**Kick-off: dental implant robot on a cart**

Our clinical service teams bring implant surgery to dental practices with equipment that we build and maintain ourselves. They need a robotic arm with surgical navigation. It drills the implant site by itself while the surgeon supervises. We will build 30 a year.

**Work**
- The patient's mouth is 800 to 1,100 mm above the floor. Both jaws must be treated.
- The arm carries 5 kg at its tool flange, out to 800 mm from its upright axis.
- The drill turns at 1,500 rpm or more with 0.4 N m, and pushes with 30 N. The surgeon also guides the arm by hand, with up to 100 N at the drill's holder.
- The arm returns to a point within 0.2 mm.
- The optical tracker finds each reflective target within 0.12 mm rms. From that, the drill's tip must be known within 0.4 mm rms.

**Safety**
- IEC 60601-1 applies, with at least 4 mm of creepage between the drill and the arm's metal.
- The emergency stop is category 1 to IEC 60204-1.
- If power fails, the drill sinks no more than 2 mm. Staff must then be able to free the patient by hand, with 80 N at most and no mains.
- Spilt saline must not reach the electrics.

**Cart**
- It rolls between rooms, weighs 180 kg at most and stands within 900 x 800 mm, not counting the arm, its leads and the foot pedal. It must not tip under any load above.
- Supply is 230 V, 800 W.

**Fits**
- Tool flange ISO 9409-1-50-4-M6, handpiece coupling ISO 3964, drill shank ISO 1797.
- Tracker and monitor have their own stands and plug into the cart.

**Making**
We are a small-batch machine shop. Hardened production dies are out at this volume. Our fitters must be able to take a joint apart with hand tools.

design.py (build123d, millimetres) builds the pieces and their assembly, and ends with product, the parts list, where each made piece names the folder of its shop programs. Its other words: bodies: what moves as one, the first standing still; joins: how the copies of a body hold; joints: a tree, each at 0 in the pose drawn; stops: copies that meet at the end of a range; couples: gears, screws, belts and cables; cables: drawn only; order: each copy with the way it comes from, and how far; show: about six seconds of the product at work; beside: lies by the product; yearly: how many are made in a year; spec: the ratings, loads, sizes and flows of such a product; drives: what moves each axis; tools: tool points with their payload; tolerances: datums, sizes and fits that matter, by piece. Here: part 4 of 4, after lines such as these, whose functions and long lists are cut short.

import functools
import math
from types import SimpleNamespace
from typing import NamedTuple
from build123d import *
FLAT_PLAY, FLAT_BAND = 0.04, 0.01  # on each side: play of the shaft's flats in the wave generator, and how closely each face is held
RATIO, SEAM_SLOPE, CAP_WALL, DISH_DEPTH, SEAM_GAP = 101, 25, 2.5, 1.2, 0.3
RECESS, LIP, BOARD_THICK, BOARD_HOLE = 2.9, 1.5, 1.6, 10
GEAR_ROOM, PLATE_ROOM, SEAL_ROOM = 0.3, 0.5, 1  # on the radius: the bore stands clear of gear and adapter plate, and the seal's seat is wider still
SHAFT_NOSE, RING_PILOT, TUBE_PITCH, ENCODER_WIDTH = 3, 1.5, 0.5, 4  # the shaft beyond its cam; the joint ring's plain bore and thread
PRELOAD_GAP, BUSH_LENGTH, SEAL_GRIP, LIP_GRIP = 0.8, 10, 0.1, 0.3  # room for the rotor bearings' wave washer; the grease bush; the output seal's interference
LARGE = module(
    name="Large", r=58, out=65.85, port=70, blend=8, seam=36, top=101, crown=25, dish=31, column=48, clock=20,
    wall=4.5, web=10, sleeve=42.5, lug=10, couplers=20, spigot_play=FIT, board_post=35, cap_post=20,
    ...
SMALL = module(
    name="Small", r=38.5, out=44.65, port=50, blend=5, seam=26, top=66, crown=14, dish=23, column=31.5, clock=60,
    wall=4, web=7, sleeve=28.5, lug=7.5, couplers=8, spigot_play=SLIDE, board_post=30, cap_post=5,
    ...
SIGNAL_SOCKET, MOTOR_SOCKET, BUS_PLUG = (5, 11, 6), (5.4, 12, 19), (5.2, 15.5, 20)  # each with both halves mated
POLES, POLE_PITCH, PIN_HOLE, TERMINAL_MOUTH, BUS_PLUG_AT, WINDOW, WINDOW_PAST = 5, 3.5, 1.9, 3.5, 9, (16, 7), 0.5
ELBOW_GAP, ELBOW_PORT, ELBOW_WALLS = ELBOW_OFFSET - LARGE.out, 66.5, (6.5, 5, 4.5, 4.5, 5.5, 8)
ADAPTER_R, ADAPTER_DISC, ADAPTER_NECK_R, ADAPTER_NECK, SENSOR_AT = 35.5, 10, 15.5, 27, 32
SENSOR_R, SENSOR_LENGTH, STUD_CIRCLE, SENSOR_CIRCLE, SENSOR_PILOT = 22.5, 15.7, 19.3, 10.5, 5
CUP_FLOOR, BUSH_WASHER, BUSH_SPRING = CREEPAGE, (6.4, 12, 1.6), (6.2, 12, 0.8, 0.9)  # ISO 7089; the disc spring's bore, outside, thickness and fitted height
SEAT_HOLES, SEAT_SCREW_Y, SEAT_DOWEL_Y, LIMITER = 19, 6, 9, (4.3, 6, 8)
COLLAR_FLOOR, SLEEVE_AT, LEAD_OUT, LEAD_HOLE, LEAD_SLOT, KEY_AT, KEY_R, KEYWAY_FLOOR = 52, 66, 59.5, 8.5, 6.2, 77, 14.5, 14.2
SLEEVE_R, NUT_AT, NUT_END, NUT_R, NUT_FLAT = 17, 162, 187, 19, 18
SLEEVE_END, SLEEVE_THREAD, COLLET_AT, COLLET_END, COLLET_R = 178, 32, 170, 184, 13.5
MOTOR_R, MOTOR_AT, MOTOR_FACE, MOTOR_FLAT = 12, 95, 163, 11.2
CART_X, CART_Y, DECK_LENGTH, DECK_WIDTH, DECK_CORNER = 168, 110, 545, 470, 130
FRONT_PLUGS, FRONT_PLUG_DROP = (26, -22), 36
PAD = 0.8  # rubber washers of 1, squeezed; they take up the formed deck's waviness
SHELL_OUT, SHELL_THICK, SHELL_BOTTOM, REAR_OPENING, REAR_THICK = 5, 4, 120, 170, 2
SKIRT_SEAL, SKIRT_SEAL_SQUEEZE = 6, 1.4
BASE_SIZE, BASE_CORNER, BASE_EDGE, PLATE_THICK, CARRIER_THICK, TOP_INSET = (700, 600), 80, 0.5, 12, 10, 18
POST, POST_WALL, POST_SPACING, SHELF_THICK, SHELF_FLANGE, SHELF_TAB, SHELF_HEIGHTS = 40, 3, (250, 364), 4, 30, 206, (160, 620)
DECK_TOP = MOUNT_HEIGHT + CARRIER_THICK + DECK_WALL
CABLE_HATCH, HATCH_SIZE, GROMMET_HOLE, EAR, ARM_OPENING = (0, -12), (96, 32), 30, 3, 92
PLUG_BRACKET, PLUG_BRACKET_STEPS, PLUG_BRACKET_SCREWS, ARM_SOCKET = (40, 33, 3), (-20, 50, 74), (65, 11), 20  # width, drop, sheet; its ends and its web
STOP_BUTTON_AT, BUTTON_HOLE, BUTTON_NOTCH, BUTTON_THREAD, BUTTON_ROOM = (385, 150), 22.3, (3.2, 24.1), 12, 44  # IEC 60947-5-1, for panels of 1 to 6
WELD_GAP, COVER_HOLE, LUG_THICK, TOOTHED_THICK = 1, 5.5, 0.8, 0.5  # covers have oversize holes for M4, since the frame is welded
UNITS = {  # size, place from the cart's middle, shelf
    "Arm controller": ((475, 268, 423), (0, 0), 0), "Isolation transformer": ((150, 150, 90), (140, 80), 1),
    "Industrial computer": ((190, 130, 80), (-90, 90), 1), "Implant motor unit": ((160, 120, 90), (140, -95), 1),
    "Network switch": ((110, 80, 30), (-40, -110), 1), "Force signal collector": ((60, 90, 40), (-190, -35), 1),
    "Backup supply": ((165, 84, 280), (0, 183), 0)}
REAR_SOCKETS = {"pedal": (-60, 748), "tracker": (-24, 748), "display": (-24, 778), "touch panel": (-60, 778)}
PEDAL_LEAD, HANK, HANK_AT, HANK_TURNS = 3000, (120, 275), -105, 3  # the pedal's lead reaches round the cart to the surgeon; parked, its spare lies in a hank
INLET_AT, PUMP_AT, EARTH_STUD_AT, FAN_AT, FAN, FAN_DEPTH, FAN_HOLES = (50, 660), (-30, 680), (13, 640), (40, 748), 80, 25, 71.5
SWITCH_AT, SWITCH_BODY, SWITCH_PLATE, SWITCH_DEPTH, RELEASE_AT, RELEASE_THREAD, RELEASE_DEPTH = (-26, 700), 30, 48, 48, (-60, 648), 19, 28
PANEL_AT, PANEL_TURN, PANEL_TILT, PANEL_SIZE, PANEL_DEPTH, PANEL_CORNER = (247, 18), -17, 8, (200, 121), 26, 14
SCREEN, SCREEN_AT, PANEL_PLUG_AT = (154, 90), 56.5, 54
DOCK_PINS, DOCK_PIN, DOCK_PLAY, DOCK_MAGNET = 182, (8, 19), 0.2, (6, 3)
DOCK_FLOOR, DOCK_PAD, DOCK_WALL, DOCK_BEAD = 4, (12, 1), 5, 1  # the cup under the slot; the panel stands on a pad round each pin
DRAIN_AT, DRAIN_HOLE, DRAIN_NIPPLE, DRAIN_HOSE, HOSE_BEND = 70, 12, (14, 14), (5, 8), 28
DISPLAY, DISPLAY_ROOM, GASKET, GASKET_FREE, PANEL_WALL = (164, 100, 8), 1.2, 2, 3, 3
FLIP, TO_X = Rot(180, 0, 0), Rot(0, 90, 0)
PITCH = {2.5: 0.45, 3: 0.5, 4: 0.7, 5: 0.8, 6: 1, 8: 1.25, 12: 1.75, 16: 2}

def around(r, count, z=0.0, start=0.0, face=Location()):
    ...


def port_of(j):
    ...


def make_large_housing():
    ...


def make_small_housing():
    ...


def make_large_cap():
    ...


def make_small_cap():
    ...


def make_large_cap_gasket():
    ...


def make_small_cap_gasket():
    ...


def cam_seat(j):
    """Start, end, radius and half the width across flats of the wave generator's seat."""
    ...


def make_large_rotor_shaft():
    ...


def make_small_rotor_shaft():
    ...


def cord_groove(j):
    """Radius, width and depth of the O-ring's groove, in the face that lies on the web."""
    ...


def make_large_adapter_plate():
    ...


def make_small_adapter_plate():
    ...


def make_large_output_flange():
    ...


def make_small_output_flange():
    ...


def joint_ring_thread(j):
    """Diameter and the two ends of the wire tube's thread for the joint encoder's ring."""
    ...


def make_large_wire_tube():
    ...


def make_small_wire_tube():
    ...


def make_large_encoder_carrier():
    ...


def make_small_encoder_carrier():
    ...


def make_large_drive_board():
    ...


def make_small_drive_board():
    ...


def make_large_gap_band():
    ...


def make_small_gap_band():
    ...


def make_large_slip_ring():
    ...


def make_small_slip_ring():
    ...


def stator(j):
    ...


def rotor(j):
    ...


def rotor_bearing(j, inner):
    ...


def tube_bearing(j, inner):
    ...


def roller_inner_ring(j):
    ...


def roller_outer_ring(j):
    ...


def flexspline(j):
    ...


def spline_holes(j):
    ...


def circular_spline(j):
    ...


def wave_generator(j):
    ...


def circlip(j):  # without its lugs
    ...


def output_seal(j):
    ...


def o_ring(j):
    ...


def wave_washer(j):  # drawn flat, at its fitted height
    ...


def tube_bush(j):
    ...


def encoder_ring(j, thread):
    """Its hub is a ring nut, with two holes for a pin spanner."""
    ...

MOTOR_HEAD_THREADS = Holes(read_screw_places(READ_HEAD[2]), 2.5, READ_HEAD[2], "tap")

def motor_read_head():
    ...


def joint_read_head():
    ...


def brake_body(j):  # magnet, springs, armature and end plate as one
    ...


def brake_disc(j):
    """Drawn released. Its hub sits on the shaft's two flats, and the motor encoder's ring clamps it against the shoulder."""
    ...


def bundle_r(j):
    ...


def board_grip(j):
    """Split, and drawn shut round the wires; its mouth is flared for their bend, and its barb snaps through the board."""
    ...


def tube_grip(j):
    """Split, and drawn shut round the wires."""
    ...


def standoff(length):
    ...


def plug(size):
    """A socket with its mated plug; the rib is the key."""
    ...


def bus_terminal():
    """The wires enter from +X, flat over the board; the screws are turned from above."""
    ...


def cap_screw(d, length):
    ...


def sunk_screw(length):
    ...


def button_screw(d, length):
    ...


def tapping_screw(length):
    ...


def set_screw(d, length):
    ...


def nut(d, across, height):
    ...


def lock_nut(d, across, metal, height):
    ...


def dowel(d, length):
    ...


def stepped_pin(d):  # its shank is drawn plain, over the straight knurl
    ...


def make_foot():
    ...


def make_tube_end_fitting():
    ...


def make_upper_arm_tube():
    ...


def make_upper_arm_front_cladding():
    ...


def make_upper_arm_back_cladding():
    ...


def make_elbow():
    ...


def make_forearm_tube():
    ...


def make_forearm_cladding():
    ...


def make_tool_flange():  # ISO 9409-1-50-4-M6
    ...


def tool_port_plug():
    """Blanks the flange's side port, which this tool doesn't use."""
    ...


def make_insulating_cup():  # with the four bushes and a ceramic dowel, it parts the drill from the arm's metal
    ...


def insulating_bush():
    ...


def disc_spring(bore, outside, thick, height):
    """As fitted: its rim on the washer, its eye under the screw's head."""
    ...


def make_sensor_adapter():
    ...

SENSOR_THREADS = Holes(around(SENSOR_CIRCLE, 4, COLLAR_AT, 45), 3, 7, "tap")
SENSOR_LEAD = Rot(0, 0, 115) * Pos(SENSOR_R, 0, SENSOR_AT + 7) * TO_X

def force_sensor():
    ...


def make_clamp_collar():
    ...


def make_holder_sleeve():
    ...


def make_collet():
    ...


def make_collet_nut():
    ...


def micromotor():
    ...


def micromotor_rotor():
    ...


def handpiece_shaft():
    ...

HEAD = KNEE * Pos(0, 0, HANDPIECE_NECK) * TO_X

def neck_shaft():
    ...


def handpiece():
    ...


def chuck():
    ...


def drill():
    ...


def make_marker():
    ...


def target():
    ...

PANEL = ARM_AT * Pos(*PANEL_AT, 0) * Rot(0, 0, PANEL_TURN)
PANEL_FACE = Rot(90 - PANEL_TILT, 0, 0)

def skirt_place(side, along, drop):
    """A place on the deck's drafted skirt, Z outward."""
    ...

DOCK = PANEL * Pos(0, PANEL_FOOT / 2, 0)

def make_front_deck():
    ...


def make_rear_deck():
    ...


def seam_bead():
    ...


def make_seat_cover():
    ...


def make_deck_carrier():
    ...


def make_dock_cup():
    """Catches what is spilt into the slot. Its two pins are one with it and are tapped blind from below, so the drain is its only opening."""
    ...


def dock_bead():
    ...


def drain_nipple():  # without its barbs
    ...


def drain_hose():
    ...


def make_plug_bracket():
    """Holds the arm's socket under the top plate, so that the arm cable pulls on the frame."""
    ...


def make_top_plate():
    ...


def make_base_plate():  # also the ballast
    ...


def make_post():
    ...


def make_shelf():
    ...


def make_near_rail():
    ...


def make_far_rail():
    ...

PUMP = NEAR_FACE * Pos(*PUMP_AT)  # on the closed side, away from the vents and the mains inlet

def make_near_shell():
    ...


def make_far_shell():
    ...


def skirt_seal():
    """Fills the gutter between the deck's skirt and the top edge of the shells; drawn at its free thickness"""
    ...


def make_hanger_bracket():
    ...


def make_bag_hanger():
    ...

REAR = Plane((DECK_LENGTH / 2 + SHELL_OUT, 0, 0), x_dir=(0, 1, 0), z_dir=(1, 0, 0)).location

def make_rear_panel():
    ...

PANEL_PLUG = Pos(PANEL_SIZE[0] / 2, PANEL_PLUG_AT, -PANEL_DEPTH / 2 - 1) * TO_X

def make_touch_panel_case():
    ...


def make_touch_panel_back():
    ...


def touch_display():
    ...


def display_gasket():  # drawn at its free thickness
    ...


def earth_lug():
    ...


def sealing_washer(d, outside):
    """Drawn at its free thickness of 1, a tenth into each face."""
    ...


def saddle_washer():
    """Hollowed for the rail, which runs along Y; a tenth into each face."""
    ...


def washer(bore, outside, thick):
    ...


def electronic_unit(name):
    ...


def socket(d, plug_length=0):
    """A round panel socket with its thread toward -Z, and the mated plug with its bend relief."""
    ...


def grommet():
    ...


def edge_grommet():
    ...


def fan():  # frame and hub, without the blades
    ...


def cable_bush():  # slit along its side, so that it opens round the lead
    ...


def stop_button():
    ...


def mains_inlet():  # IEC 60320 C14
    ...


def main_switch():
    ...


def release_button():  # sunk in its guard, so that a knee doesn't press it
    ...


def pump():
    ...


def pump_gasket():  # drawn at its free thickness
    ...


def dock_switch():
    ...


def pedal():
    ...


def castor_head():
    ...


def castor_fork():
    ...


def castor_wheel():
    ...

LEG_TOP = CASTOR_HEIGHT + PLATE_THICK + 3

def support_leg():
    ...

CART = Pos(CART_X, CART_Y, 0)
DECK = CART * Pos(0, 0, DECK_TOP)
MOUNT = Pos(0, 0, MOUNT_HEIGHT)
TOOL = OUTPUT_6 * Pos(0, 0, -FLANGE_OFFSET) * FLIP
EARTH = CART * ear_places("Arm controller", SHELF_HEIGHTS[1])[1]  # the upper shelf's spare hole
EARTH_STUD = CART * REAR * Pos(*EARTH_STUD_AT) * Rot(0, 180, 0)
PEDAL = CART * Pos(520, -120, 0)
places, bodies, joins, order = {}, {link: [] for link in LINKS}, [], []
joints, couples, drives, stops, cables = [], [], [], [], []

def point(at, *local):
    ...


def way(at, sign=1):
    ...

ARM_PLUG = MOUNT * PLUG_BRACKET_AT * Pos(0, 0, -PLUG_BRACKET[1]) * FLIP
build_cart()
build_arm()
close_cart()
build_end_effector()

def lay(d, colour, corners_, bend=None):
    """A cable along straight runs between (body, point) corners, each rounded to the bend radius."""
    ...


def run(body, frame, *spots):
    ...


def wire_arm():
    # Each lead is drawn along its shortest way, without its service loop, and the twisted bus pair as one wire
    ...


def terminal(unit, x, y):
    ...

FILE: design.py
def wire_cart():
    def over(d, colour, start, level, end):
        lay(d, colour, run("cart", CART, start, (*start[:2], level), (*end[:2], level), end))

    def inward(d, colour, at, depth, end, reach=25):
        lay(d, colour, run("cart", at, (0, 0, -depth), (0, 0, -depth - reach)) + run("cart", CART, (*end[:2], (at * Pos(0, 0, -depth - reach)).position.Z), end))

    hatch = lambda x: terminal("Arm controller", CABLE_HATCH[0] + x, CABLE_HATCH[1])
    rear = lambda at: CART * REAR * Pos(*at, REAR_THICK)
    lay(8, "black", run("cart", CART, terminal("Arm controller", -CART_X, -CART_Y)) + run("cart", ARM_PLUG, (0, 0, 55)))
    switch = rear(SWITCH_AT)
    lay(6, "black", run("cart", rear(INLET_AT), (0, 0, -24), (0, 0, -44)) + run("cart", switch, (0, INLET_AT[1] - SWITCH_AT[1], -44), (0, -SWITCH_BODY / 2, -44)))
    for d, (y, z), reach, level, end in ((6, (8, 7), 21, 760, terminal("Backup supply", 20, 0)), (6, (-3, -7), 32, 760, terminal("Backup supply", -20, 0)),
                                         (6, (8, -7), 32, 737, terminal("Isolation transformer", 30, -55)), (3, (-3, 7), 14, 754, terminal("Backup supply", 0, 0))):
        turned = z, -SWITCH_DEPTH - reach
        lay(d, "black", run("cart", switch, (y, z, -SWITCH_DEPTH), (y, *turned), (y, level - SWITCH_AT[1], turned[1])) + run("cart", CART, (*end[:2], level), end))
    across = UNITS["Arm controller"][0][1] / 2 - UNITS["Backup supply"][1][1]
    for x, colour in ((55, "red"), (65, "orange")):
        lay(4, colour, run("cart", CART * Pos(*terminal("Backup supply", x, 0)), (0, 0, 0), (0, 0, 30), (0, across, 30)))
    lay(4, "orange", run("cart", rear(RELEASE_AT), (0, 0, -RELEASE_DEPTH), (0, 0, -RELEASE_DEPTH - 20), (0, 718 - RELEASE_AT[1], -RELEASE_DEPTH - 20)) + run("cart", CART, (*hatch(0)[:2], 718), hatch(0)))
    over(3, "black", point(MOUNT * DOCK, 0, 0, -30.3), 770, hatch(-20))
    barrel_at = TOOTHED_THICK + 2.1
    lay(3, "green", run("cart", rear(INLET_AT), (0, -12, -24), (0, -12, -35), (0, SHELF_HEIGHTS[1] + barrel_at - INLET_AT[1], -35)) + run("cart", EARTH, (0, 30, barrel_at), (0, 17, barrel_at)), 9)
    lay(3, "green", run("cart", rear(INLET_AT), (-6, 15, -24), (-6, 15, -42)) + run("cart", EARTH_STUD, (0, 35, 40), (0, 35, barrel_at), (0, 17, barrel_at)), 9)
    for side, colour in ((1, "red"), (-1, "black")):
        inward(1.5, colour, rear((FAN_AT[0] + side, FAN_AT[1] + FAN / 2 - 1)), REAR_THICK + FAN_DEPTH, terminal("Industrial computer", 40, 35 + side), 15)
    over(6, "black", terminal("Isolation transformer", -60, -60), 735, hatch(30))
    over(6, "black", terminal("Isolation transformer", -60, 40), 735, terminal("Industrial computer", 80, 35))
    over(6, "black", terminal("Isolation transformer", -30, -60), 735, terminal("Implant motor unit", -30, 45))
    over(5, "blue", terminal("Network switch", 10, 25), 680, hatch(-30))
    over(5, "blue", terminal("Network switch", -30, 25), 725, terminal("Industrial computer", 20, -50))
    over(5, "blue", terminal("Network switch", 40, -10), 735, terminal("Implant motor unit", -60, -25))
    over(5, "blue", terminal("Network switch", -40, 15), 685, terminal("Force signal collector", 10, -30))
    inward(4, "grey", rear(REAR_SOCKETS["pedal"]), 12, hatch(10))
    inward(4, "grey", rear(REAR_SOCKETS["tracker"]), 12, terminal("Industrial computer", 60, -45))
    inward(4, "grey", rear(REAR_SOCKETS["display"]), 12, terminal("Industrial computer", 60, -15))
    inward(4, "grey", rear(REAR_SOCKETS["touch panel"]), 12, terminal("Industrial computer", 60, 10))
    lay(4, "grey", run("cart", CART * PUMP, (0, 0, PAD), (0, 0, -110), (terminal("Implant motor unit", -80, 0)[0] - PUMP_AT[0], 0, -110)))
    over(4, "red", (STOP_BUTTON_AT[0] - CART_X, STOP_BUTTON_AT[1] - CART_Y, DECK_TOP + PAD - 45), 797, hatch(-10))
    over(4, "red", terminal("Implant motor unit", -70, 45), 726, hatch(20))
    front = [DECK * skirt_place(2, -y, FRONT_PLUG_DROP) * Pos(0, 0, PAD) for y in FRONT_PLUGS]
    inward(5, "grey", front[0], 12, terminal("Implant motor unit", -60, 20), 40)
    inward(4, "black", front[1], 12, terminal("Force signal collector", 0, 11), 30)
    face = DECK * PANEL * PANEL_FACE
    lay(3, "black", run("touch panel", face * PANEL_PLUG, (0, 0, -12), (0, 0, -22)) + run("touch panel", face, (PANEL_SIZE[0] / 2 - 32, PANEL_PLUG_AT, -PANEL_WALL - GASKET - DISPLAY[2])), 9)
    lay(4.5, "black", run("touch panel", face * PANEL_PLUG, (0, 0, 30), (0, 0, 70)) + run("cart", rear(REAR_SOCKETS["touch panel"]), (-20, 115, 75), (0, 0, 80), (0, 0, 30)), 25)
    loop = [(HANK_AT, 0), (HANK_AT, HANK[1]), (HANK_AT - HANK[0], HANK[1]), (HANK_AT - HANK[0], 0)]
    hank = [(*loop[k % 4], 3 + 1.5 * k) for k in range(1, 4 * HANK_TURNS + 1)]
    lay(6, "grey", run("cart", rear(REAR_SOCKETS["pedal"]), (0, 0, 55), (0, 0, 110)) + run("cart", PEDAL, (HANK_AT, -60, 3), *hank, (-60, 0, 20)), 45)
    # The tool's two leads hang free, down to a loop above the floor.
    lay(6, "#7d8088", run("tool", TOOL, (0, 0, MOTOR_AT), (0, 0, LEAD_OUT))
        + run("tool", TOOL, (0, 57, LEAD_OUT), (-30, 48, 44), (-62, 38, 47)) + run("cart", Pos(0, 0, 0), (-526, 10, 1240), (-533, -6, 1165), (-512, -10, 1080), (-508, -10, 620), (-300, 110, 620), (-230, 142, 790))
        + run("cart", front[0], (0, 0, 85), (0, 0, 55)), 18.5)
    lay(4.5, "black", run("tool", TOOL * SENSOR_LEAD, (0, 0, 3), (0, 0, 16)) + run("tool", TOOL, (-40, 52, 43), (-80, 52, 48)) + run("cart", Pos(0, 0, 0), (-526, 22, 1220), (-531, 22, 1050), (-532, 22, 560), (-230, 80, 560))
        + run("cart", front[1], (0, 0, 55), (0, 0, 30)), 14)


wire_arm()
wire_cart()


# ======== The list of pieces
def made(name, material, finish, **more):
    return {name: {"folder": name.lower().replace(" ", "_"), "material": material, "finish": finish, **more}}


def bought(name, what, finish, grams=None, material=None, threads=None, **more):
    return {name: {"bought": what, "finish": finish, **{k: v for k, v in (("grams", grams), ("material", material), ("threads", threads)) if v}, **more}}


def thread(male, d, pitch, z0, z1, at=Location()):
    return {"male": male, "d": d, "pitch": pitch, "from": point(at, 0, 0, z0), "to": point(at, 0, 0, z1)}


def tapped(holes):
    return [thread(False, holes.d, PITCH[holes.d], 0, -holes.depth, at) for at in holes.at]


def flat_tolerances(j):
    """The two faces by which the rotor shaft drives its wave generator."""
    start, shoulder, _, flat = cam_seat(j)
    return {"features": [{"at": point(Pos(side * (flat - FLAT_PLAY), 0, (start + shoulder) / 2)), "place": FLAT_BAND} for side in (-1, 1)]}


def coupling_tolerances(j):
    """The large necks and their spigots fit so closely that the screws draw the neck onto the spigot, and friction carries the load."""
    necks = {"Large housing": port_of(j), "Elbow": Pos(0, 0, ELBOW_GAP)}
    spigots = {"Large output flange": Pos(0, 0, -j.out), "Tube end fitting": Location()}
    return {piece: {"features": [{"at": point(at, r, 0, 0), "size": band}]}
            for faces, r, band in ((necks, j.spigot, "JS7"), (spigots, j.spigot - j.spigot_play, "js6")) for piece, at in faces.items()}


GREY, SILVER, DARK = "#787a85 paint", "#c9ccd8 paint", "#3f4770 paint"
pieces = {}
for j, grams, motor, gear, brake in (
        (LARGE, (560, 170, 210, 110, 520, 440, 200, 140, 25), "frameless brushless motor 76 x 24, 48 V 500 W, 1.6 N m", "size 25", "1.4 N m, 24 V 7 W"),
        (SMALL, (135, 35, 40, 35, 150, 110, 50, 50, 10), "frameless brushless motor 50 x 14, 48 V 160 W, 0.5 N m", "size 14", "0.2 N m, 24 V 4 W")):
    brake = f"spring-applied friction brake {2 * j.brake_r} x {j.brake_height}, hollow, without backlash, {brake}"
    size, reducer = j.name + " ", f"strain wave reducer {gear}, {RATIO}:1, hollow, with crossed roller bearing"
    tube_thread, *tube_thread_ends = joint_ring_thread(j)
    pieces |= (made(size + "housing", "aluminium A356", GREY) | made(size + "cap", "PA12", SILVER)
               | made(size + "rotor shaft", "alloy steel 42CrMo4", "steel", threads=[thread(True, j.shaft_thread, 1, j.motor_ring, j.shaft_end)])
               | made(size + "adapter plate", "aluminium 7075-T6", "aluminium") | made(size + "output flange", "aluminium 7075-T6", "aluminium")
               | made(size + "wire tube", "stainless steel 304", "stainless steel", threads=[thread(True, tube_thread, TUBE_PITCH, *tube_thread_ends)])
               | made(size + "cap gasket", "foam", "#787a85 rubber") | made(size + "encoder carrier", "aluminium 6061-T6", "aluminium")
               | made(size + "drive board", "FR4", "green plastic") | made(size + "gap band", "rubber NBR", "black rubber")
               | made(size + "slip ring", "PTFE", "#e6e6ea plastic", flexible=True)
               | bought(size + "stator", motor, "copper", grams[0]) | bought(size + "rotor", motor, "steel", grams[1])
               | bought(size + "wave generator", reducer, "steel", grams[2]) | bought(size + "flexspline", reducer, "steel", grams[3])
               | bought(size + "output bearing outer ring", reducer, "steel", grams[4]) | bought(size + "output bearing inner ring", reducer, "steel", grams[5])
               | bought(size + "circular spline", reducer, "steel", grams[6], threads=tapped(spline_holes(j)))
               | bought(size + "output seal", f"radial shaft seal {2 * j.spline_r:g} x {2 * (j.gear_r + SEAL_ROOM)} x {j.seal}", "black rubber", material="rubber NBR")
               | bought(size + "O-ring", f"ORING {2 * cord_groove(j)[0] - j.cord:g}x{j.cord}", "black rubber", material="rubber NBR")
               | bought(size + "wave washer", f"bearing preload wave washer {2 * j.bearing_r - 5:g} x {2 * j.bearing_r - 0.5:g}, 1.8 high when free, {j.preload} N", "steel", material="spring steel", flexible=True)
               | bought(size + "circlip", f"circlip DIN 471 {2 * cam_seat(j)[2]:g} x {j.circlip[1]}", "blackened steel", material="spring steel", flexible=True)
               | bought(size + "brake", brake, "zinc steel", grams[7]) | bought(size + "brake disc", brake, "steel", grams[8])
               | bought(size + "board grip", f"split strain-relief grommet {2 * bundle_r(j):.1f} for a hole of {BOARD_HOLE}", "black rubber", material="rubber EPDM")
               | bought(size + "tube grip", f"split strain-relief sleeve {2 * bundle_r(j):.1f} for a bore of {2 * j.tube_bore:g}", "black rubber", material="rubber EPDM")
               | bought(size + "tube bush", f"polymer plain bush {2 * j.tube_r:g} x {2 * j.shaft_bore:g} x {BUSH_LENGTH}", "#d8c98a plastic", 0.4)
               | bought(size + "motor encoder ring", f"magnetic encoder ring {2 * j.encoder_r} on an M{j.shaft_thread} x 1 hub", "#3a3a3e plastic", material="stainless steel 430",
                        threads=[thread(False, j.shaft_thread, 1, 0, ENCODER_WIDTH)])
               | bought(size + "joint encoder ring", f"absolute magnetic encoder ring {2 * j.encoder_r} on an M{tube_thread:g} x {TUBE_PITCH} hub", "#3a3a3e plastic", material="stainless steel 430",
                        threads=[thread(False, tube_thread, TUBE_PITCH, RING_PILOT, ENCODER_WIDTH)]))
    for number in (j.bearing, j.tube_bearing):
        pieces |= bought(f"Bearing {number} inner ring", f"BEARING {number}", "steel") | bought(f"Bearing {number} outer ring", f"BEARING {number}", "steel")
for name in places:
    kind, _, size = name.rpartition(" ")
    standard = {"Screw": "ISO4762", "Sunk screw": "ISO10642", "Button screw": "ISO7380", "Set screw": "ISO4026", "Tapping screw": "TAPPING", "Nut": "ISO4032", "Lock nut": "ISO10511",
                "Dowel": "ISO2338"}.get(kind)
    if standard:
        pieces |= bought(name, f"{standard} {size}", "stainless steel")
    elif kind == "Gear screw":
        pieces |= bought(name, f"ISO4762 {size} 12.9", "blackened steel")
    elif kind == "Coupling screw":
        pieces |= bought(name, f"ISO10642 {size} 10.9", "zinc steel")
    elif kind == "Sealing washer":
        pieces |= bought(name, f"flat rubber washer for M{size}, 1 thick", "black rubber", material="rubber EPDM")
    elif kind == "Standoff":
        length = int(size[3:])
        pieces |= bought(name, f"hexagon spacer {size}, male and female", "brass", material="brass C360", threads=[thread(True, 3, 0.5, 0, -6), thread(False, 3, 0.5, length, length - min(length - 1, 7))])
CASTOR, MICROMOTOR = "swivel castor 75 with a pedal brake that locks wheel and swivel, M12 stem, 100 kg", "brushless implant motor 24 V 120 W, 40000 rpm, ISO 3964"
CONTRA_ANGLE = "surgical contra-angle handpiece with 20:1 gearbox, ISO 3964"
pieces |= (made("Foot", "aluminium 6061-T6", "aluminium") | made("Tube end fitting", "aluminium 6061-T6", "aluminium") | made("Upper arm tube", "aluminium 6061-T6", "aluminium")
           | made("Upper arm front cladding", "PA12", SILVER) | made("Upper arm back cladding", "PA12", SILVER) | made("Elbow", "aluminium A356", GREY)
           | made("Forearm tube", "aluminium 6061-T6", "aluminium") | made("Forearm cladding", "PA12", SILVER) | made("Tool flange", "aluminium 6061-T6", "aluminium")
           | made("Sensor adapter", "aluminium 6061-T6", "#1e1e26 anodised") | made("Clamp collar", "aluminium 6061-T6", "#1e1e26 anodised")
           | made("Holder sleeve", "aluminium 6061-T6", "#1e1e26 anodised", threads=[thread(True, SLEEVE_THREAD, 1, NUT_AT + 5, SLEEVE_END)])
           | made("Collet nut", "aluminium 6061-T6", "#1e1e26 anodised", threads=[thread(False, SLEEVE_THREAD, 1, NUT_AT + 6, SLEEVE_END + 2)])
           | made("Collet", "acetal (POM)", "black plastic") | made("Marker", "PA12", "#f4f4f0 paint") | made("Insulating cup", "acetal (POM)", "#1e1e26 plastic")
           | made("Dock cup", "aluminium 6061-T6", "#1e1e26 anodised") | made("Plug bracket", "aluminium 5052-H32", "aluminium")
           | made("Bag hanger", "stainless steel 304", "stainless steel") | made("Hanger bracket", "aluminium 6061-T6", "aluminium")
           | made("Base plate", "mild steel S235", "light grey paint") | made("Post", "mild steel S235", "light grey paint") | made("Shelf", "mild steel S235", "light grey paint")
           | made("Top plate", "mild steel S235", "light grey paint") | made("Deck carrier", "ABS", "grey plastic") | made("Front deck", "ABS", DARK) | made("Rear deck", "ABS", DARK)
           | made("Seat cover", "ABS", DARK) | made("Near rail", "aluminium 6061-T4", "#dcdde6 paint") | made("Far rail", "aluminium 6061-T4", "#dcdde6 paint")
           | made("Near shell", "ABS", "#e2e0d8 plastic") | made("Far shell", "ABS", "#e2e0d8 plastic") | made("Rear panel", "aluminium 5052-H32", "aluminium")
           | made("Touch panel case", "PA12", "#2c3050 paint") | made("Touch panel back", "PA12", "#2c3050 paint")
           | bought("Motor read head", "incremental magnetic read head 5 V", "black plastic", 3, threads=tapped(MOTOR_HEAD_THREADS)) | bought("Joint read head", "absolute magnetic read head 5 V, 19 bit", "black plastic", 4)
           | bought("Signal plug", "keyed 8-pole plug and board socket, 1 A", "white plastic", 0.5, "PA6")
           | bought("Motor plug", "keyed 3-pole plug and board socket, pitch 3.5, 19 high when mated, 15 A, 30 A peak", "yellow plastic", 3, "PA6")
           | bought("Bus plug", "keyed, latching in-line plug and socket, two poles of 15 A, 30 A peak, and three of 3 A", "yellow plastic", 4, "PA6")
           | bought("Bus terminal", f"{POLES}-pole board screw terminal, pitch 3.5, side entry, 1.5 mm2, 17.5 A", "green plastic", 3, "PA6")
           | bought("Tool port plug", "blanking screw M8", "stainless steel", material="stainless steel 303", threads=[thread(True, 8, PITCH[8], 0, -6)])
           | bought("Stepped pin 3x10", "stepped locating pin, knurled shank 3 x 6, head 2.9 x 4", "stainless steel", material="stainless steel 303")
           | bought("Ceramic dowel", "zirconia dowel pin 6 g6 x 20", "white plastic", 3.4, "ceramic") | bought("Insulating bush", "insulating flanged bush M6, 8 x 9.8, flange 16 x 3", "black plastic", material="PBT-GF30")
           | bought("Washer M6", "ISO7089 M6", "stainless steel") | bought("Disc spring", "disc spring 12 x 6.2 x 0.8, 1.1 high when free, 950 N at 0.9", "stainless steel", material="stainless spring steel 301")
           | bought("Compression limiter", "compression limiter M4, 6 x 8", "stainless steel", material="stainless steel 303")
           | bought("Force sensor", "six-axis force and torque sensor 45 x 15.7, 580 N, 20 N m", "stainless steel", 92,
                    threads=tapped(SENSOR_THREADS) + [thread(True, 3, 0.5, 0, -9, at) for at in around(STUD_CIRCLE, 4, SENSOR_AT)])
           | bought("Micromotor", MICROMOTOR, "stainless steel", 85) | bought("Micromotor rotor", MICROMOTOR, "steel", 35)
           | bought("Handpiece", CONTRA_ANGLE, "stainless steel", 68) | bought("Handpiece shaft", CONTRA_ANGLE, "steel", 4) | bought("Neck shaft", CONTRA_ANGLE, "steel", 2)
           | bought("Handpiece chuck", CONTRA_ANGLE, "steel", 1)
           | bought("Drill", "implant pilot drill 2.2, ISO 1797 latch shank", "stainless steel", 1, "stainless steel 420")
           | bought("Infrared target", "retro-reflective disc 8", "#e4e4e4 plastic", 0.1, "acrylic")
           | bought("Arm controller", "arm controller 230 V, fused 48 V 12.5 A supply, fused 24 V 2 A brake supply, safety relays with delayed contacts, braking resistor", "light grey paint", 15000)
           | bought("Backup supply", "uninterruptible supply 230 V 800 W for 3 minutes, with protected LiFePO4 battery, thermistor, mains-fail contact, remote-off input and an isolated 24 V 2 A output that stays on",
                    "black paint", 5000)
           | bought("Main switch", "rotary cam switch 250 V 10 A, four poles and an auxiliary contact", "black plastic", 70)
           | bought("Brake release button", "guarded push button 19, momentary, two poles, 24 V 3 A", "yellow plastic", 20, threads=[thread(True, RELEASE_THREAD, 1, 0, -12)])
           | bought("Button nut M19", "panel nut M19 x 1", "chrome", 4, "brass C360", [thread(False, RELEASE_THREAD, 1, 0, 3)])
           | bought("Arm connector", "locking panel socket M20 with its plug, 5 poles, 20 A, with a grip for cable of 8", "black plastic", 60, threads=[thread(True, ARM_SOCKET, 1, 0, -12)])
           | bought("Socket nut M20", "panel nut M20 x 1", "chrome", 5, "brass C360", [thread(False, ARM_SOCKET, 1, 0, 4)])
           | bought("Drain nipple", "hose nipple M6 for a bore of 5, with thread sealant", "stainless steel", material="stainless steel 316", threads=[thread(True, 6, PITCH[6], 0, DOCK_FLOOR)])
           | bought("Drain hose", "silicone hose {} x {}".format(*DRAIN_HOSE), "white rubber", material="silicone", tube=DRAIN_HOSE[1])
           | bought("Hose clip", "spring hose clip 8", "stainless steel", material="stainless spring steel 301", flexible=True)
           | bought("Dock switch", "magnetic proximity switch M8, flush, 24 V, two opposed outputs", "stainless steel", 12, threads=[thread(True, 8, PITCH[8], 0, -30)])
           | bought("Dock magnet", "MAGNET {}x{}".format(*DOCK_MAGNET), "chrome") | bought("Pump gasket", "the pump's flat gasket, 1 thick", "black rubber", material="rubber EPDM")
           | bought("Skirt seal", f"closed-cell adhesive foam strip {SKIRT_SEAL} x 5, 3.5 thick at the front's dip", "black rubber", material="foam")
           | bought("Seam bead", "polyurethane sealant", "#20243c rubber", material="TPU") | bought("Dock bead", "polyurethane sealant round the dock", "#20243c rubber", material="TPU")
           | bought("Isolation transformer", "medical isolation transformer 230 V 1000 VA with thermal cut-out", "dark grey paint", 9000)
           | bought("Industrial computer", "industrial computer 230 V 120 W", "black paint", 3000) | bought("Implant motor unit", "implant motor unit 230 V 150 W with a wired stop input", "white paint", 2000)
           | bought("Network switch", "network switch, 5 ports, powered over Ethernet", "blue paint", 350) | bought("Force signal collector", "force signal collector, powered over Ethernet", "grey paint", 300)
           | bought("Touch display", "7 inch touch display 12 V 6 W", "#d6defa plastic", 240, "glass") | bought("Display gasket", f"adhesive foam gasket for a 7 inch display, {GASKET_FREE} thick", "black rubber", material="foam")
           | bought("Earth lug", "ring terminal M4, 1.5 mm2", "zinc steel", material="copper") | bought("Toothed washer", "toothed lock washer DIN 6798 A 4.3", "zinc steel", material="spring steel")
           | bought("Fan", "axial fan 80 x 80 x 25, 12 V 2 W, 50 m3/h", "black plastic", 85, "PBT-GF30") | bought("Edge grommet", "grommet strip for sheet of 4", "black rubber", material="rubber EPDM")
           | bought("Earth stud", "STUD M4x10", "zinc steel") | bought("Saddle washer", "rubber saddle washer M4 for rod of 14", "black rubber", material="rubber EPDM")
           | bought("Grey connector", "push-pull panel socket M14 with its plug", "#8c93a8 plastic", 35, threads=[thread(True, 14, 1, 0, -12)])
           | bought("Black connector", "push-pull panel socket M10 with its plug", "black plastic", 14, threads=[thread(True, 10, 0.75, 0, -12)])
           | bought("Open socket", "push-pull panel socket M14, 16 A", "chrome", 14, threads=[thread(True, 14, 1, 0, -12)])
           | bought("Socket nut M14", "panel nut M14 x 1", "chrome", 3, "brass C360", [thread(False, 14, 1, 0, 3)])
           | bought("Socket nut M10", "panel nut M10 x 0.75", "chrome", 2, "brass C360", [thread(False, 10, 0.75, 0, 3)])
           | bought("Grommet", "cable grommet 10 for a hole of 30", "black rubber", material="rubber EPDM") | bought("Cable bush", "slit cable grommet sleeve 5.8 x 8.8 x 14.5", "black rubber", material="silicone")
           | bought("Stop button", "emergency stop button 22, two channels, 24 V", "red plastic", 60, threads=[thread(True, 22, 1, 0, -BUTTON_THREAD)])
           | bought("Button nut M22", "panel nut M22 x 1", "black plastic", 3, "PA6", [thread(False, 22, 1, 0, 5)])
           | bought("Mains inlet", "IEC C14 inlet 250 V 10 A with two T6.3 A fuses and filter", "black plastic", 70)
           | bought("Irrigation pump", "peristaltic pump 24 V 8 W, 100 ml/min", "white plastic", 260) | bought("Pedal", f"medical foot switch 24 V, IPX8, with a lead of {PEDAL_LEAD / 1000:g} m", "#2f6f8f plastic", 600)
           | bought("Castor head", CASTOR, "zinc steel", 140, threads=[thread(True, 12, 1.75, 0, PLATE_THICK)]) | bought("Castor fork", CASTOR, "zinc steel", 220)
           | bought("Castor wheel", CASTOR, "grey plastic", 140) | bought("Support leg", "levelling foot 56, M16, rubber pad", "stainless steel", 330, threads=[thread(True, 16, 2, 30, LEG_TOP)]))


def copies(piece, shape):
    return [at * shape for at in places[piece]]


if __name__ == "__main__":
    assembly = Compound(children=[
        *copies("Base plate", make_base_plate()),  # Base plate
        *copies("Post", make_post()),  # Post
        *copies("Shelf", make_shelf()),  # Shelf
        *copies("Top plate", make_top_plate()),  # Top plate
        *copies("Grommet", grommet()),  # Grommet
        *copies("Edge grommet", edge_grommet()),  # Edge grommet
        *copies("Castor head", castor_head()),  # Castor head
        *copies("Castor fork", castor_fork()),  # Castor fork
        *copies("Castor wheel", castor_wheel()),  # Castor wheel

        *copies("Support leg", support_leg()),  # Support leg
        *copies("Nut M16", nut(16, 24, 14.8)),  # Nut M16
        *copies("Dowel 8x16", dowel(8, 16)),  # Dowel 8x16
        *copies("Dock cup", make_dock_cup()),  # Dock cup
        *copies("Drain nipple", drain_nipple()),  # Drain nipple
        *copies("Drain hose", drain_hose()),  # Drain hose
        *copies("Hose clip", washer(DRAIN_HOSE[1] - 0.4, DRAIN_HOSE[1] + 0.8, 6)),  # Hose clip
        *copies("Dock bead", dock_bead()),  # Dock bead
        *copies("Dock switch", dock_switch()),  # Dock switch
        *copies("Nut M8", nut(8, 13, 6.8)),  # Nut M8
        *copies("Foot", make_foot()),  # Foot
        *copies("Open socket", socket(14)),  # Open socket
        *copies("Socket nut M14", nut(14, 17, 3)),  # Socket nut M14
        *copies("Screw M8x16", cap_screw(8, 16)),  # Screw M8x16
        *copies("Deck carrier", make_deck_carrier()),  # Deck carrier
        *copies("Front deck", make_front_deck()),  # Front deck
        *copies("Sealing washer 14", sealing_washer(14, 18)),  # Sealing washer 14
        *copies("Grey connector", socket(14, 55)),  # Grey connector
        *copies("Sealing washer 10", sealing_washer(10, 14)),  # Sealing washer 10
        *copies("Black connector", socket(10, 30)),  # Black connector
        *copies("Socket nut M10", nut(10, 13, 3)),  # Socket nut M10
        *copies("Saddle washer", saddle_washer()),  # Saddle washer
        *copies("Near rail", make_near_rail()),  # Near rail
        *copies("Button screw M4x12", button_screw(4, 12)),  # Button screw M4x12
        *copies("Far rail", make_far_rail()),  # Far rail
        *copies("Rear deck", make_rear_deck()),  # Rear deck
        *copies("Seam bead", seam_bead()),  # Seam bead
        *copies("Skirt seal", skirt_seal()),  # Skirt seal
        *copies("Seat cover", make_seat_cover()),  # Seat cover
        *copies("Sunk screw M3x25", sunk_screw(25)),  # Sunk screw M3x25
        *copies("Sealing washer 22", sealing_washer(22, 30)),  # Sealing washer 22
        *copies("Stop button", stop_button()),  # Stop button
        *copies("Button nut M22", nut(22, 27, 5)),  # Button nut M22
        *copies("Touch panel case", make_touch_panel_case()),  # Touch panel case
        *copies("Display gasket", display_gasket()),  # Display gasket
        *copies("Touch display", touch_display()),  # Touch display
        *copies("Touch panel back", make_touch_panel_back()),  # Touch panel back
        *copies("Tapping screw 2.9x13", tapping_screw(13)),  # Tapping screw 2.9x13
        *copies("Dock magnet", dowel(*DOCK_MAGNET)),  # Dock magnet
        *copies("Arm controller", electronic_unit("Arm controller")),  # Arm controller
        *copies("Button screw M4x8", button_screw(4, 8)),  # Button screw M4x8
        *copies("Isolation transformer", electronic_unit("Isolation transformer")),  # Isolation transformer
        *copies("Industrial computer", electronic_unit("Industrial computer")),  # Industrial computer
        *copies("Implant motor unit", electronic_unit("Implant motor unit")),  # Implant motor unit
        *copies("Network switch", electronic_unit("Network switch")),  # Network switch
        *copies("Force signal collector", electronic_unit("Force signal collector")),  # Force signal collector
        *copies("Backup supply", electronic_unit("Backup supply")),  # Backup supply
        *copies("Toothed washer", washer(4.3, 8, TOOTHED_THICK)),  # Toothed washer
        *copies("Earth lug", earth_lug()),  # Earth lug
        *copies("Button screw M4x6", button_screw(4, 6)),  # Button screw M4x6
        *copies("Rear panel", make_rear_panel()),  # Rear panel
        *copies("Earth stud", dowel(4, 10)),  # Earth stud
        *copies("Mains inlet", mains_inlet()),  # Mains inlet
        *copies("Main switch", main_switch()),  # Main switch
        *copies("Brake release button", release_button()),  # Brake release button
        *copies("Button nut M19", nut(RELEASE_THREAD, 22, 3)),  # Button nut M19
        *copies("Plug bracket", make_plug_bracket()),  # Plug bracket
        *copies("Arm connector", socket(ARM_SOCKET, 55)),  # Arm connector
        *copies("Socket nut M20", nut(ARM_SOCKET, 24, 4)),  # Socket nut M20
        *copies("Irrigation pump", pump()),  # Irrigation pump
        *copies("Pump gasket", pump_gasket()),  # Pump gasket
        *copies("Screw M3x16", cap_screw(3, 16)),  # Screw M3x16
        *copies("Fan", fan()),  # Fan
        *copies("Screw M3x10", cap_screw(3, 10)),  # Screw M3x10
        *copies("Lock nut M3", lock_nut(3, 5.5, 2.4, 4)),  # Lock nut M3
        *copies("Button screw M4x35", button_screw(4, 35)),  # Button screw M4x35
        *copies("Lock nut M4", lock_nut(4, 7, 3.2, 5)),  # Lock nut M4
        *copies("Near shell", make_near_shell()),  # Near shell
        *copies("Far shell", make_far_shell()),  # Far shell
        *copies("Hanger bracket", make_hanger_bracket()),  # Hanger bracket
        *copies("Bag hanger", make_bag_hanger()),  # Bag hanger
        *copies("Pedal", pedal()),  # Pedal
        *copies("Large housing", make_large_housing()),  # Large housing
        *copies("Large stator", stator(LARGE)),  # Large stator
        *copies("Large rotor shaft", make_large_rotor_shaft()),  # Large rotor shaft
        *copies("Large rotor", rotor(LARGE)),  # Large rotor
        *copies("Large tube bush", tube_bush(LARGE)),  # Large tube bush
        *copies("Bearing 6805 inner ring", rotor_bearing(LARGE, True)),  # Bearing 6805 inner ring
        *copies("Bearing 6805 outer ring", rotor_bearing(LARGE, False)),  # Bearing 6805 outer ring
        *copies("Large adapter plate", make_large_adapter_plate()),  # Large adapter plate
        *copies("Large wave washer", wave_washer(LARGE)),  # Large wave washer
        *copies("Large O-ring", o_ring(LARGE)),  # Large O-ring
        *copies("Large wave generator", wave_generator(LARGE)),  # Large wave generator
        *copies("Large flexspline", flexspline(LARGE)),  # Large flexspline
        *copies("Large output bearing outer ring", roller_outer_ring(LARGE)),  # Large output bearing outer ring
        *copies("Large output bearing inner ring", roller_inner_ring(LARGE)),  # Large output bearing inner ring
        *copies("Large circular spline", circular_spline(LARGE)),  # Large circular spline
        *copies("Large circlip", circlip(LARGE)),  # Large circlip
        *copies("Gear screw M4x40", cap_screw(4, 40)),  # Gear screw M4x40
        *copies("Large output seal", output_seal(LARGE)),  # Large output seal
        *copies("Large output flange", make_large_output_flange()),  # Large output flange
        *copies("Large wire tube", make_large_wire_tube()),  # Large wire tube
        *copies("Stepped pin 3x10", stepped_pin(3)),  # Stepped pin 3x10
        *copies("Dowel 3x10", dowel(3, 10)),  # Dowel 3x10
        *copies("Gear screw M4x16", cap_screw(4, 16)),  # Gear screw M4x16
        *copies("Gear screw M4x35", cap_screw(4, 35)),  # Gear screw M4x35
        *copies("Large brake", brake_body(LARGE)),  # Large brake
        *copies("Large brake disc", brake_disc(LARGE)),  # Large brake disc
        *copies("Large motor encoder ring", encoder_ring(LARGE, LARGE.shaft_thread)),  # Large motor encoder ring
        *copies("Large encoder carrier", make_large_encoder_carrier()),  # Large encoder carrier
        *copies("Bearing 6802 inner ring", tube_bearing(LARGE, True)),  # Bearing 6802 inner ring
        *copies("Bearing 6802 outer ring", tube_bearing(LARGE, False)),  # Bearing 6802 outer ring
        *copies("Screw M2.5x30", cap_screw(2.5, 30)),  # Screw M2.5x30
        *copies("Large joint encoder ring", encoder_ring(LARGE, joint_ring_thread(LARGE)[0])),  # Large joint encoder ring
        *copies("Motor read head", motor_read_head()),  # Motor read head
        *copies("Joint read head", joint_read_head()),  # Joint read head
        *copies("Screw M2.5x12", cap_screw(2.5, 12)),  # Screw M2.5x12
        *copies("Standoff M3x35", standoff(35)),  # Standoff M3x35
        *copies("Standoff M3x20", standoff(20)),  # Standoff M3x20
        *copies("Large drive board", make_large_drive_board()),  # Large drive board
        *copies("Large board grip", board_grip(LARGE)),  # Large board grip
        *copies("Large tube grip", tube_grip(LARGE)),  # Large tube grip
        *copies("Bus terminal", bus_terminal()),  # Bus terminal
        *copies("Motor plug", plug(MOTOR_SOCKET)),  # Motor plug
        *copies("Bus plug", plug(BUS_PLUG)),  # Bus plug
        *copies("Signal plug", plug(SIGNAL_SOCKET)),  # Signal plug
        *copies("Standoff M3x30", standoff(30)),  # Standoff M3x30
        *copies("Small housing", make_small_housing()),  # Small housing
        *copies("Small stator", stator(SMALL)),  # Small stator
        *copies("Small rotor shaft", make_small_rotor_shaft()),  # Small rotor shaft
        *copies("Small rotor", rotor(SMALL)),  # Small rotor
        *copies("Small tube bush", tube_bush(SMALL)),  # Small tube bush
        *copies("Bearing 6803 inner ring", rotor_bearing(SMALL, True)),  # Bearing 6803 inner ring
        *copies("Bearing 6803 outer ring", rotor_bearing(SMALL, False)),  # Bearing 6803 outer ring
        *copies("Small adapter plate", make_small_adapter_plate()),  # Small adapter plate
        *copies("Small wave washer", wave_washer(SMALL)),  # Small wave washer
        *copies("Small O-ring", o_ring(SMALL)),  # Small O-ring
        *copies("Small wave generator", wave_generator(SMALL)),  # Small wave generator
        *copies("Small flexspline", flexspline(SMALL)),  # Small flexspline
        *copies("Small output bearing outer ring", roller_outer_ring(SMALL)),  # Small output bearing outer ring
        *copies("Small output bearing inner ring", roller_inner_ring(SMALL)),  # Small output bearing inner ring
        *copies("Small circular spline", circular_spline(SMALL)),  # Small circular spline
        *copies("Small circlip", circlip(SMALL)),  # Small circlip
        *copies("Gear screw M3x25", cap_screw(3, 25)),  # Gear screw M3x25
        *copies("Small output seal", output_seal(SMALL)),  # Small output seal
        *copies("Small output flange", make_small_output_flange()),  # Small output flange
        *copies("Small wire tube", make_small_wire_tube()),  # Small wire tube
        *copies("Gear screw M3x12", cap_screw(3, 12)),  # Gear screw M3x12
        *copies("Small brake", brake_body(SMALL)),  # Small brake
        *copies("Small brake disc", brake_disc(SMALL)),  # Small brake disc
        *copies("Small motor encoder ring", encoder_ring(SMALL, SMALL.shaft_thread)),  # Small motor encoder ring
        *copies("Small encoder carrier", make_small_encoder_carrier()),  # Small encoder carrier
        *copies("Bearing 6800 inner ring", tube_bearing(SMALL, True)),  # Bearing 6800 inner ring
        *copies("Bearing 6800 outer ring", tube_bearing(SMALL, False)),  # Bearing 6800 outer ring
        *copies("Screw M2.5x25", cap_screw(2.5, 25)),  # Screw M2.5x25
        *copies("Small joint encoder ring", encoder_ring(SMALL, joint_ring_thread(SMALL)[0])),  # Small joint encoder ring
        *copies("Small drive board", make_small_drive_board()),  # Small drive board
        *copies("Small board grip", board_grip(SMALL)),  # Small board grip
        *copies("Small tube grip", tube_grip(SMALL)),  # Small tube grip
        *copies("Standoff M3x5", standoff(5)),  # Standoff M3x5
        *copies("Upper arm tube", make_upper_arm_tube()),  # Upper arm tube
        *copies("Tube end fitting", make_tube_end_fitting()),  # Tube end fitting
        *copies("Coupling screw M3x10", sunk_screw(10)),  # Coupling screw M3x10
        *copies("Large slip ring", make_large_slip_ring()),  # Large slip ring
        *copies("Upper arm front cladding", make_upper_arm_front_cladding()),  # Upper arm front cladding
        *copies("Upper arm back cladding", make_upper_arm_back_cladding()),  # Upper arm back cladding
        *copies("Tapping screw 2.9x25", tapping_screw(25)),  # Tapping screw 2.9x25
        *copies("Large gap band", make_large_gap_band()),  # Large gap band
        *copies("Elbow", make_elbow()),  # Elbow
        *copies("Forearm tube", make_forearm_tube()),  # Forearm tube
        *copies("Coupling screw M3x8", sunk_screw(8)),  # Coupling screw M3x8
        *copies("Small slip ring", make_small_slip_ring()),  # Small slip ring
        *copies("Small gap band", make_small_gap_band()),  # Small gap band
        *copies("Tool flange", make_tool_flange()),  # Tool flange
        *copies("Tool port plug", tool_port_plug()),  # Tool port plug
        *copies("Forearm cladding", make_forearm_cladding()),  # Forearm cladding
        *copies("Sunk screw M3x10", sunk_screw(10)),  # Sunk screw M3x10
        *copies("Large cap gasket", make_large_cap_gasket()),  # Large cap gasket
        *copies("Small cap gasket", make_small_cap_gasket()),  # Small cap gasket
        *copies("Large cap", make_large_cap()),  # Large cap
        *copies("Screw M3x6", cap_screw(3, 6)),  # Screw M3x6
        *copies("Small cap", make_small_cap()),  # Small cap
        *copies("Ceramic dowel", dowel(5.99, 20)),  # Ceramic dowel
        *copies("Insulating cup", make_insulating_cup()),  # Insulating cup
        *copies("Sensor adapter", make_sensor_adapter()),  # Sensor adapter
        *copies("Insulating bush", insulating_bush()),  # Insulating bush
        *copies("Washer M6", washer(*BUSH_WASHER)),  # Washer M6
        *copies("Disc spring", disc_spring(*BUSH_SPRING)),  # Disc spring
        *copies("Button screw M6x25", button_screw(6, 25)),  # Button screw M6x25
        *copies("Force sensor", force_sensor()),  # Force sensor
        *copies("Nut M3", nut(3, 5.5, 2.4)),  # Nut M3
        *copies("Clamp collar", make_clamp_collar()),  # Clamp collar
        *copies("Dowel 3x8", dowel(3, 8)),  # Dowel 3x8
        *copies("Screw M4x20", cap_screw(4, 20)),  # Screw M4x20
        *copies("Cable bush", cable_bush()),  # Cable bush
        *copies("Holder sleeve", make_holder_sleeve()),  # Holder sleeve
        *copies("Micromotor", micromotor()),  # Micromotor
        *copies("Micromotor rotor", micromotor_rotor()),  # Micromotor rotor
        *copies("Set screw M4x5", set_screw(4, 5)),  # Set screw M4x5
        *copies("Handpiece", handpiece()),  # Handpiece
        *copies("Handpiece shaft", handpiece_shaft()),  # Handpiece shaft
        *copies("Neck shaft", neck_shaft()),  # Neck shaft
        *copies("Handpiece chuck", chuck()),  # Handpiece chuck
        *copies("Collet nut", make_collet_nut()),  # Collet nut
        *copies("Collet", make_collet()),  # Collet
        *copies("Marker", make_marker()),  # Marker
        *copies("Dowel 3x12", dowel(3, 12)),  # Dowel 3x12
        *copies("Compression limiter", washer(*LIMITER)),  # Compression limiter
        *copies("Screw M4x14", cap_screw(4, 14)),  # Screw M4x14
        *copies("Infrared target", target()),  # Infrared target
        *copies("Drill", drill()),  # Drill
    ])

# Supply rails
#   230 V, 4 A: mains inlet (two fuses) -> main switch -> backup supply -> main switch again -> isolation transformer -> arm controller, industrial computer and implant motor unit, black 6 mm cords.
#     Two of the switch's poles lie ahead of the backup supply and two behind it, and its auxiliary contact stops the inverter: one turn kills the cart, moves nothing and spares the battery.
#     Two green wires earth the welded frame and the rear panel, each at a screw or stud of its own, on bare metal under a toothed washer; the units are earthed by their cords.
#   48 V, 12.5 A, isolated from the mains: arm controller, through its fuse and safety relays -> black 8 mm arm cable -> connector on its bracket under the foot -> red and black wires from board to board.
#     The controller shares the 12.5 A among the drives. Every plug (15 A), terminal (17.5 A) and ETFE wire (1.5 mm2, to the wrists 1.3 mm2) of the chain bears more than the fuse lets through.
#   24 V, 1.4 A, for the brakes alone: arm controller, through a 2 A fuse and its safety relays -> orange wire from board to board -> resettable fuse -> coil -> the board's transistor.
#     Relays and transistor each cut a coil alone, and no motor can feed it. The controller chip reads the transistor's drain, and reports a shorted transistor or an open coil before each start.
#   12 V, 0.5 A: each drive board's step-down converter -> its gate drivers and regulators. 5 V and 3.3 V, 0.12 A together -> controller chip, transceiver and read heads.
#   24 V, 5 A: implant motor unit -> micromotor (grey lead) and irrigation pump. 12 V: computer -> touch display and fan. Power over Ethernet: computer -> switch -> collector.
# Each joint: motor <- three leads and their plug <- bridge on its drive board (16 A peak large, 5 A small; the shunt is read both ways); brake <- two leads and their plug <- the board's brake output;
#   both read heads -> the board's encoder plug; the yellow twisted pair is the bus to the controller.
# Force sensor -> black lead -> collector. Pedal and dock switch -> arm controller. The tool's metal is insulated from the arm at the flange.
# The stop button's two channels open the controller's safety relays: a stop of category 1 (IEC 60204-1). The drill stops at once, by a red lead of its own to the implant motor unit.
#   The drives halt the arm and hold it while the brakes close, so it doesn't sink. Half a second later the relays' delayed contacts cut the 48 V and the 24 V, whatever the drives have done.
# If the 48 V are lost, each board drops its brake and, running on its capacitors, shorts its motor for the 20 ms that the brake takes to close: the drill sinks less than 1 mm.
#   The button puts the backup supply's own 24 V, reversed, on the orange wire: they pass each transistor's body diode, and need no mains, 48 V or chip. It acts only through the back contacts
#   of the open safety relays, which also short the dead 48 V wire, so that the motors damp the joints. Let go, the brakes close.
# If the mains fail, the backup supply's red lead tells the controller, which draws the drill back along its axis and then stops in the same way.
# Air: in by the rear panel's two fields of slots, past the arm controller, round the upper shelf's corners, out through the fan.
# Saline: a bag hangs on the pole, and a sterile single-use hose is laid from it through the pump to the handpiece for each patient, and isn't drawn
# The tracker and the monitor stand on bases of their own; their cables end at the two open sockets of the rear panel.
product = {
    "name": "Autonomous dental implant robot",
    "yearly": 30,
    "pieces": pieces,
    "bodies": bodies,
    "joins": joins,
    "joints": joints,
    "stops": stops,
    "couples": couples,
    "drives": drives,
    "tools": [{"on": "Tool flange-1", "at": point(TOOL), "payload_kg": 5}],
    "cables": cables,
    "order": order,
    "beside": ["Pedal-1"],
    # The flats take a finish pass, so that every wave generator goes on. Their play is 0.7 to 0.8 arc minutes at the joint, inside the loop of the joint's own encoder.
    "tolerances": {j.name + " rotor shaft": flat_tolerances(j) for j in (LARGE, SMALL)} | coupling_tolerances(LARGE),
    "show": [
        {"move": {"base": -35, "shoulder": 22, "elbow": -18, "wrist 1": 12, "wrist 2": 45, "wrist 3": 40}, "seconds": 1.6},
        {"move": {"base": 0, "shoulder": 0, "elbow": 0, "wrist 1": 0, "wrist 2": 0, "wrist 3": 0}, "seconds": 1.6},
        {"move": {"base": 0.4, "shoulder": 0.33, "elbow": -1.97, "wrist 1": -1.64, "wrist 2": -0.4, "wrist 3": -0.04, "drill": -2160}, "seconds": 1.5, "steady": True},
        {"move": {"base": 0, "shoulder": 0, "elbow": 0, "wrist 1": 0, "wrist 2": 0, "wrist 3": 0, "drill": -3600}, "seconds": 1.3}],
    "spec": {"grams": 140000,
             "volts": 230, "watts": 800,
             "loads": [{"on": "Holder sleeve-1", "newtons": 100, "way": way(TOOL * TO_X, -1), "at": point(TOOL, 0, 0, NUT_AT)},  # the surgeon guides the arm by hand
                       {"on": "Handpiece-1", "newtons": 30, "way": way(TOOL * HEAD), "at": point(TOOL * HEAD)}]},  # the drill's thrust
}
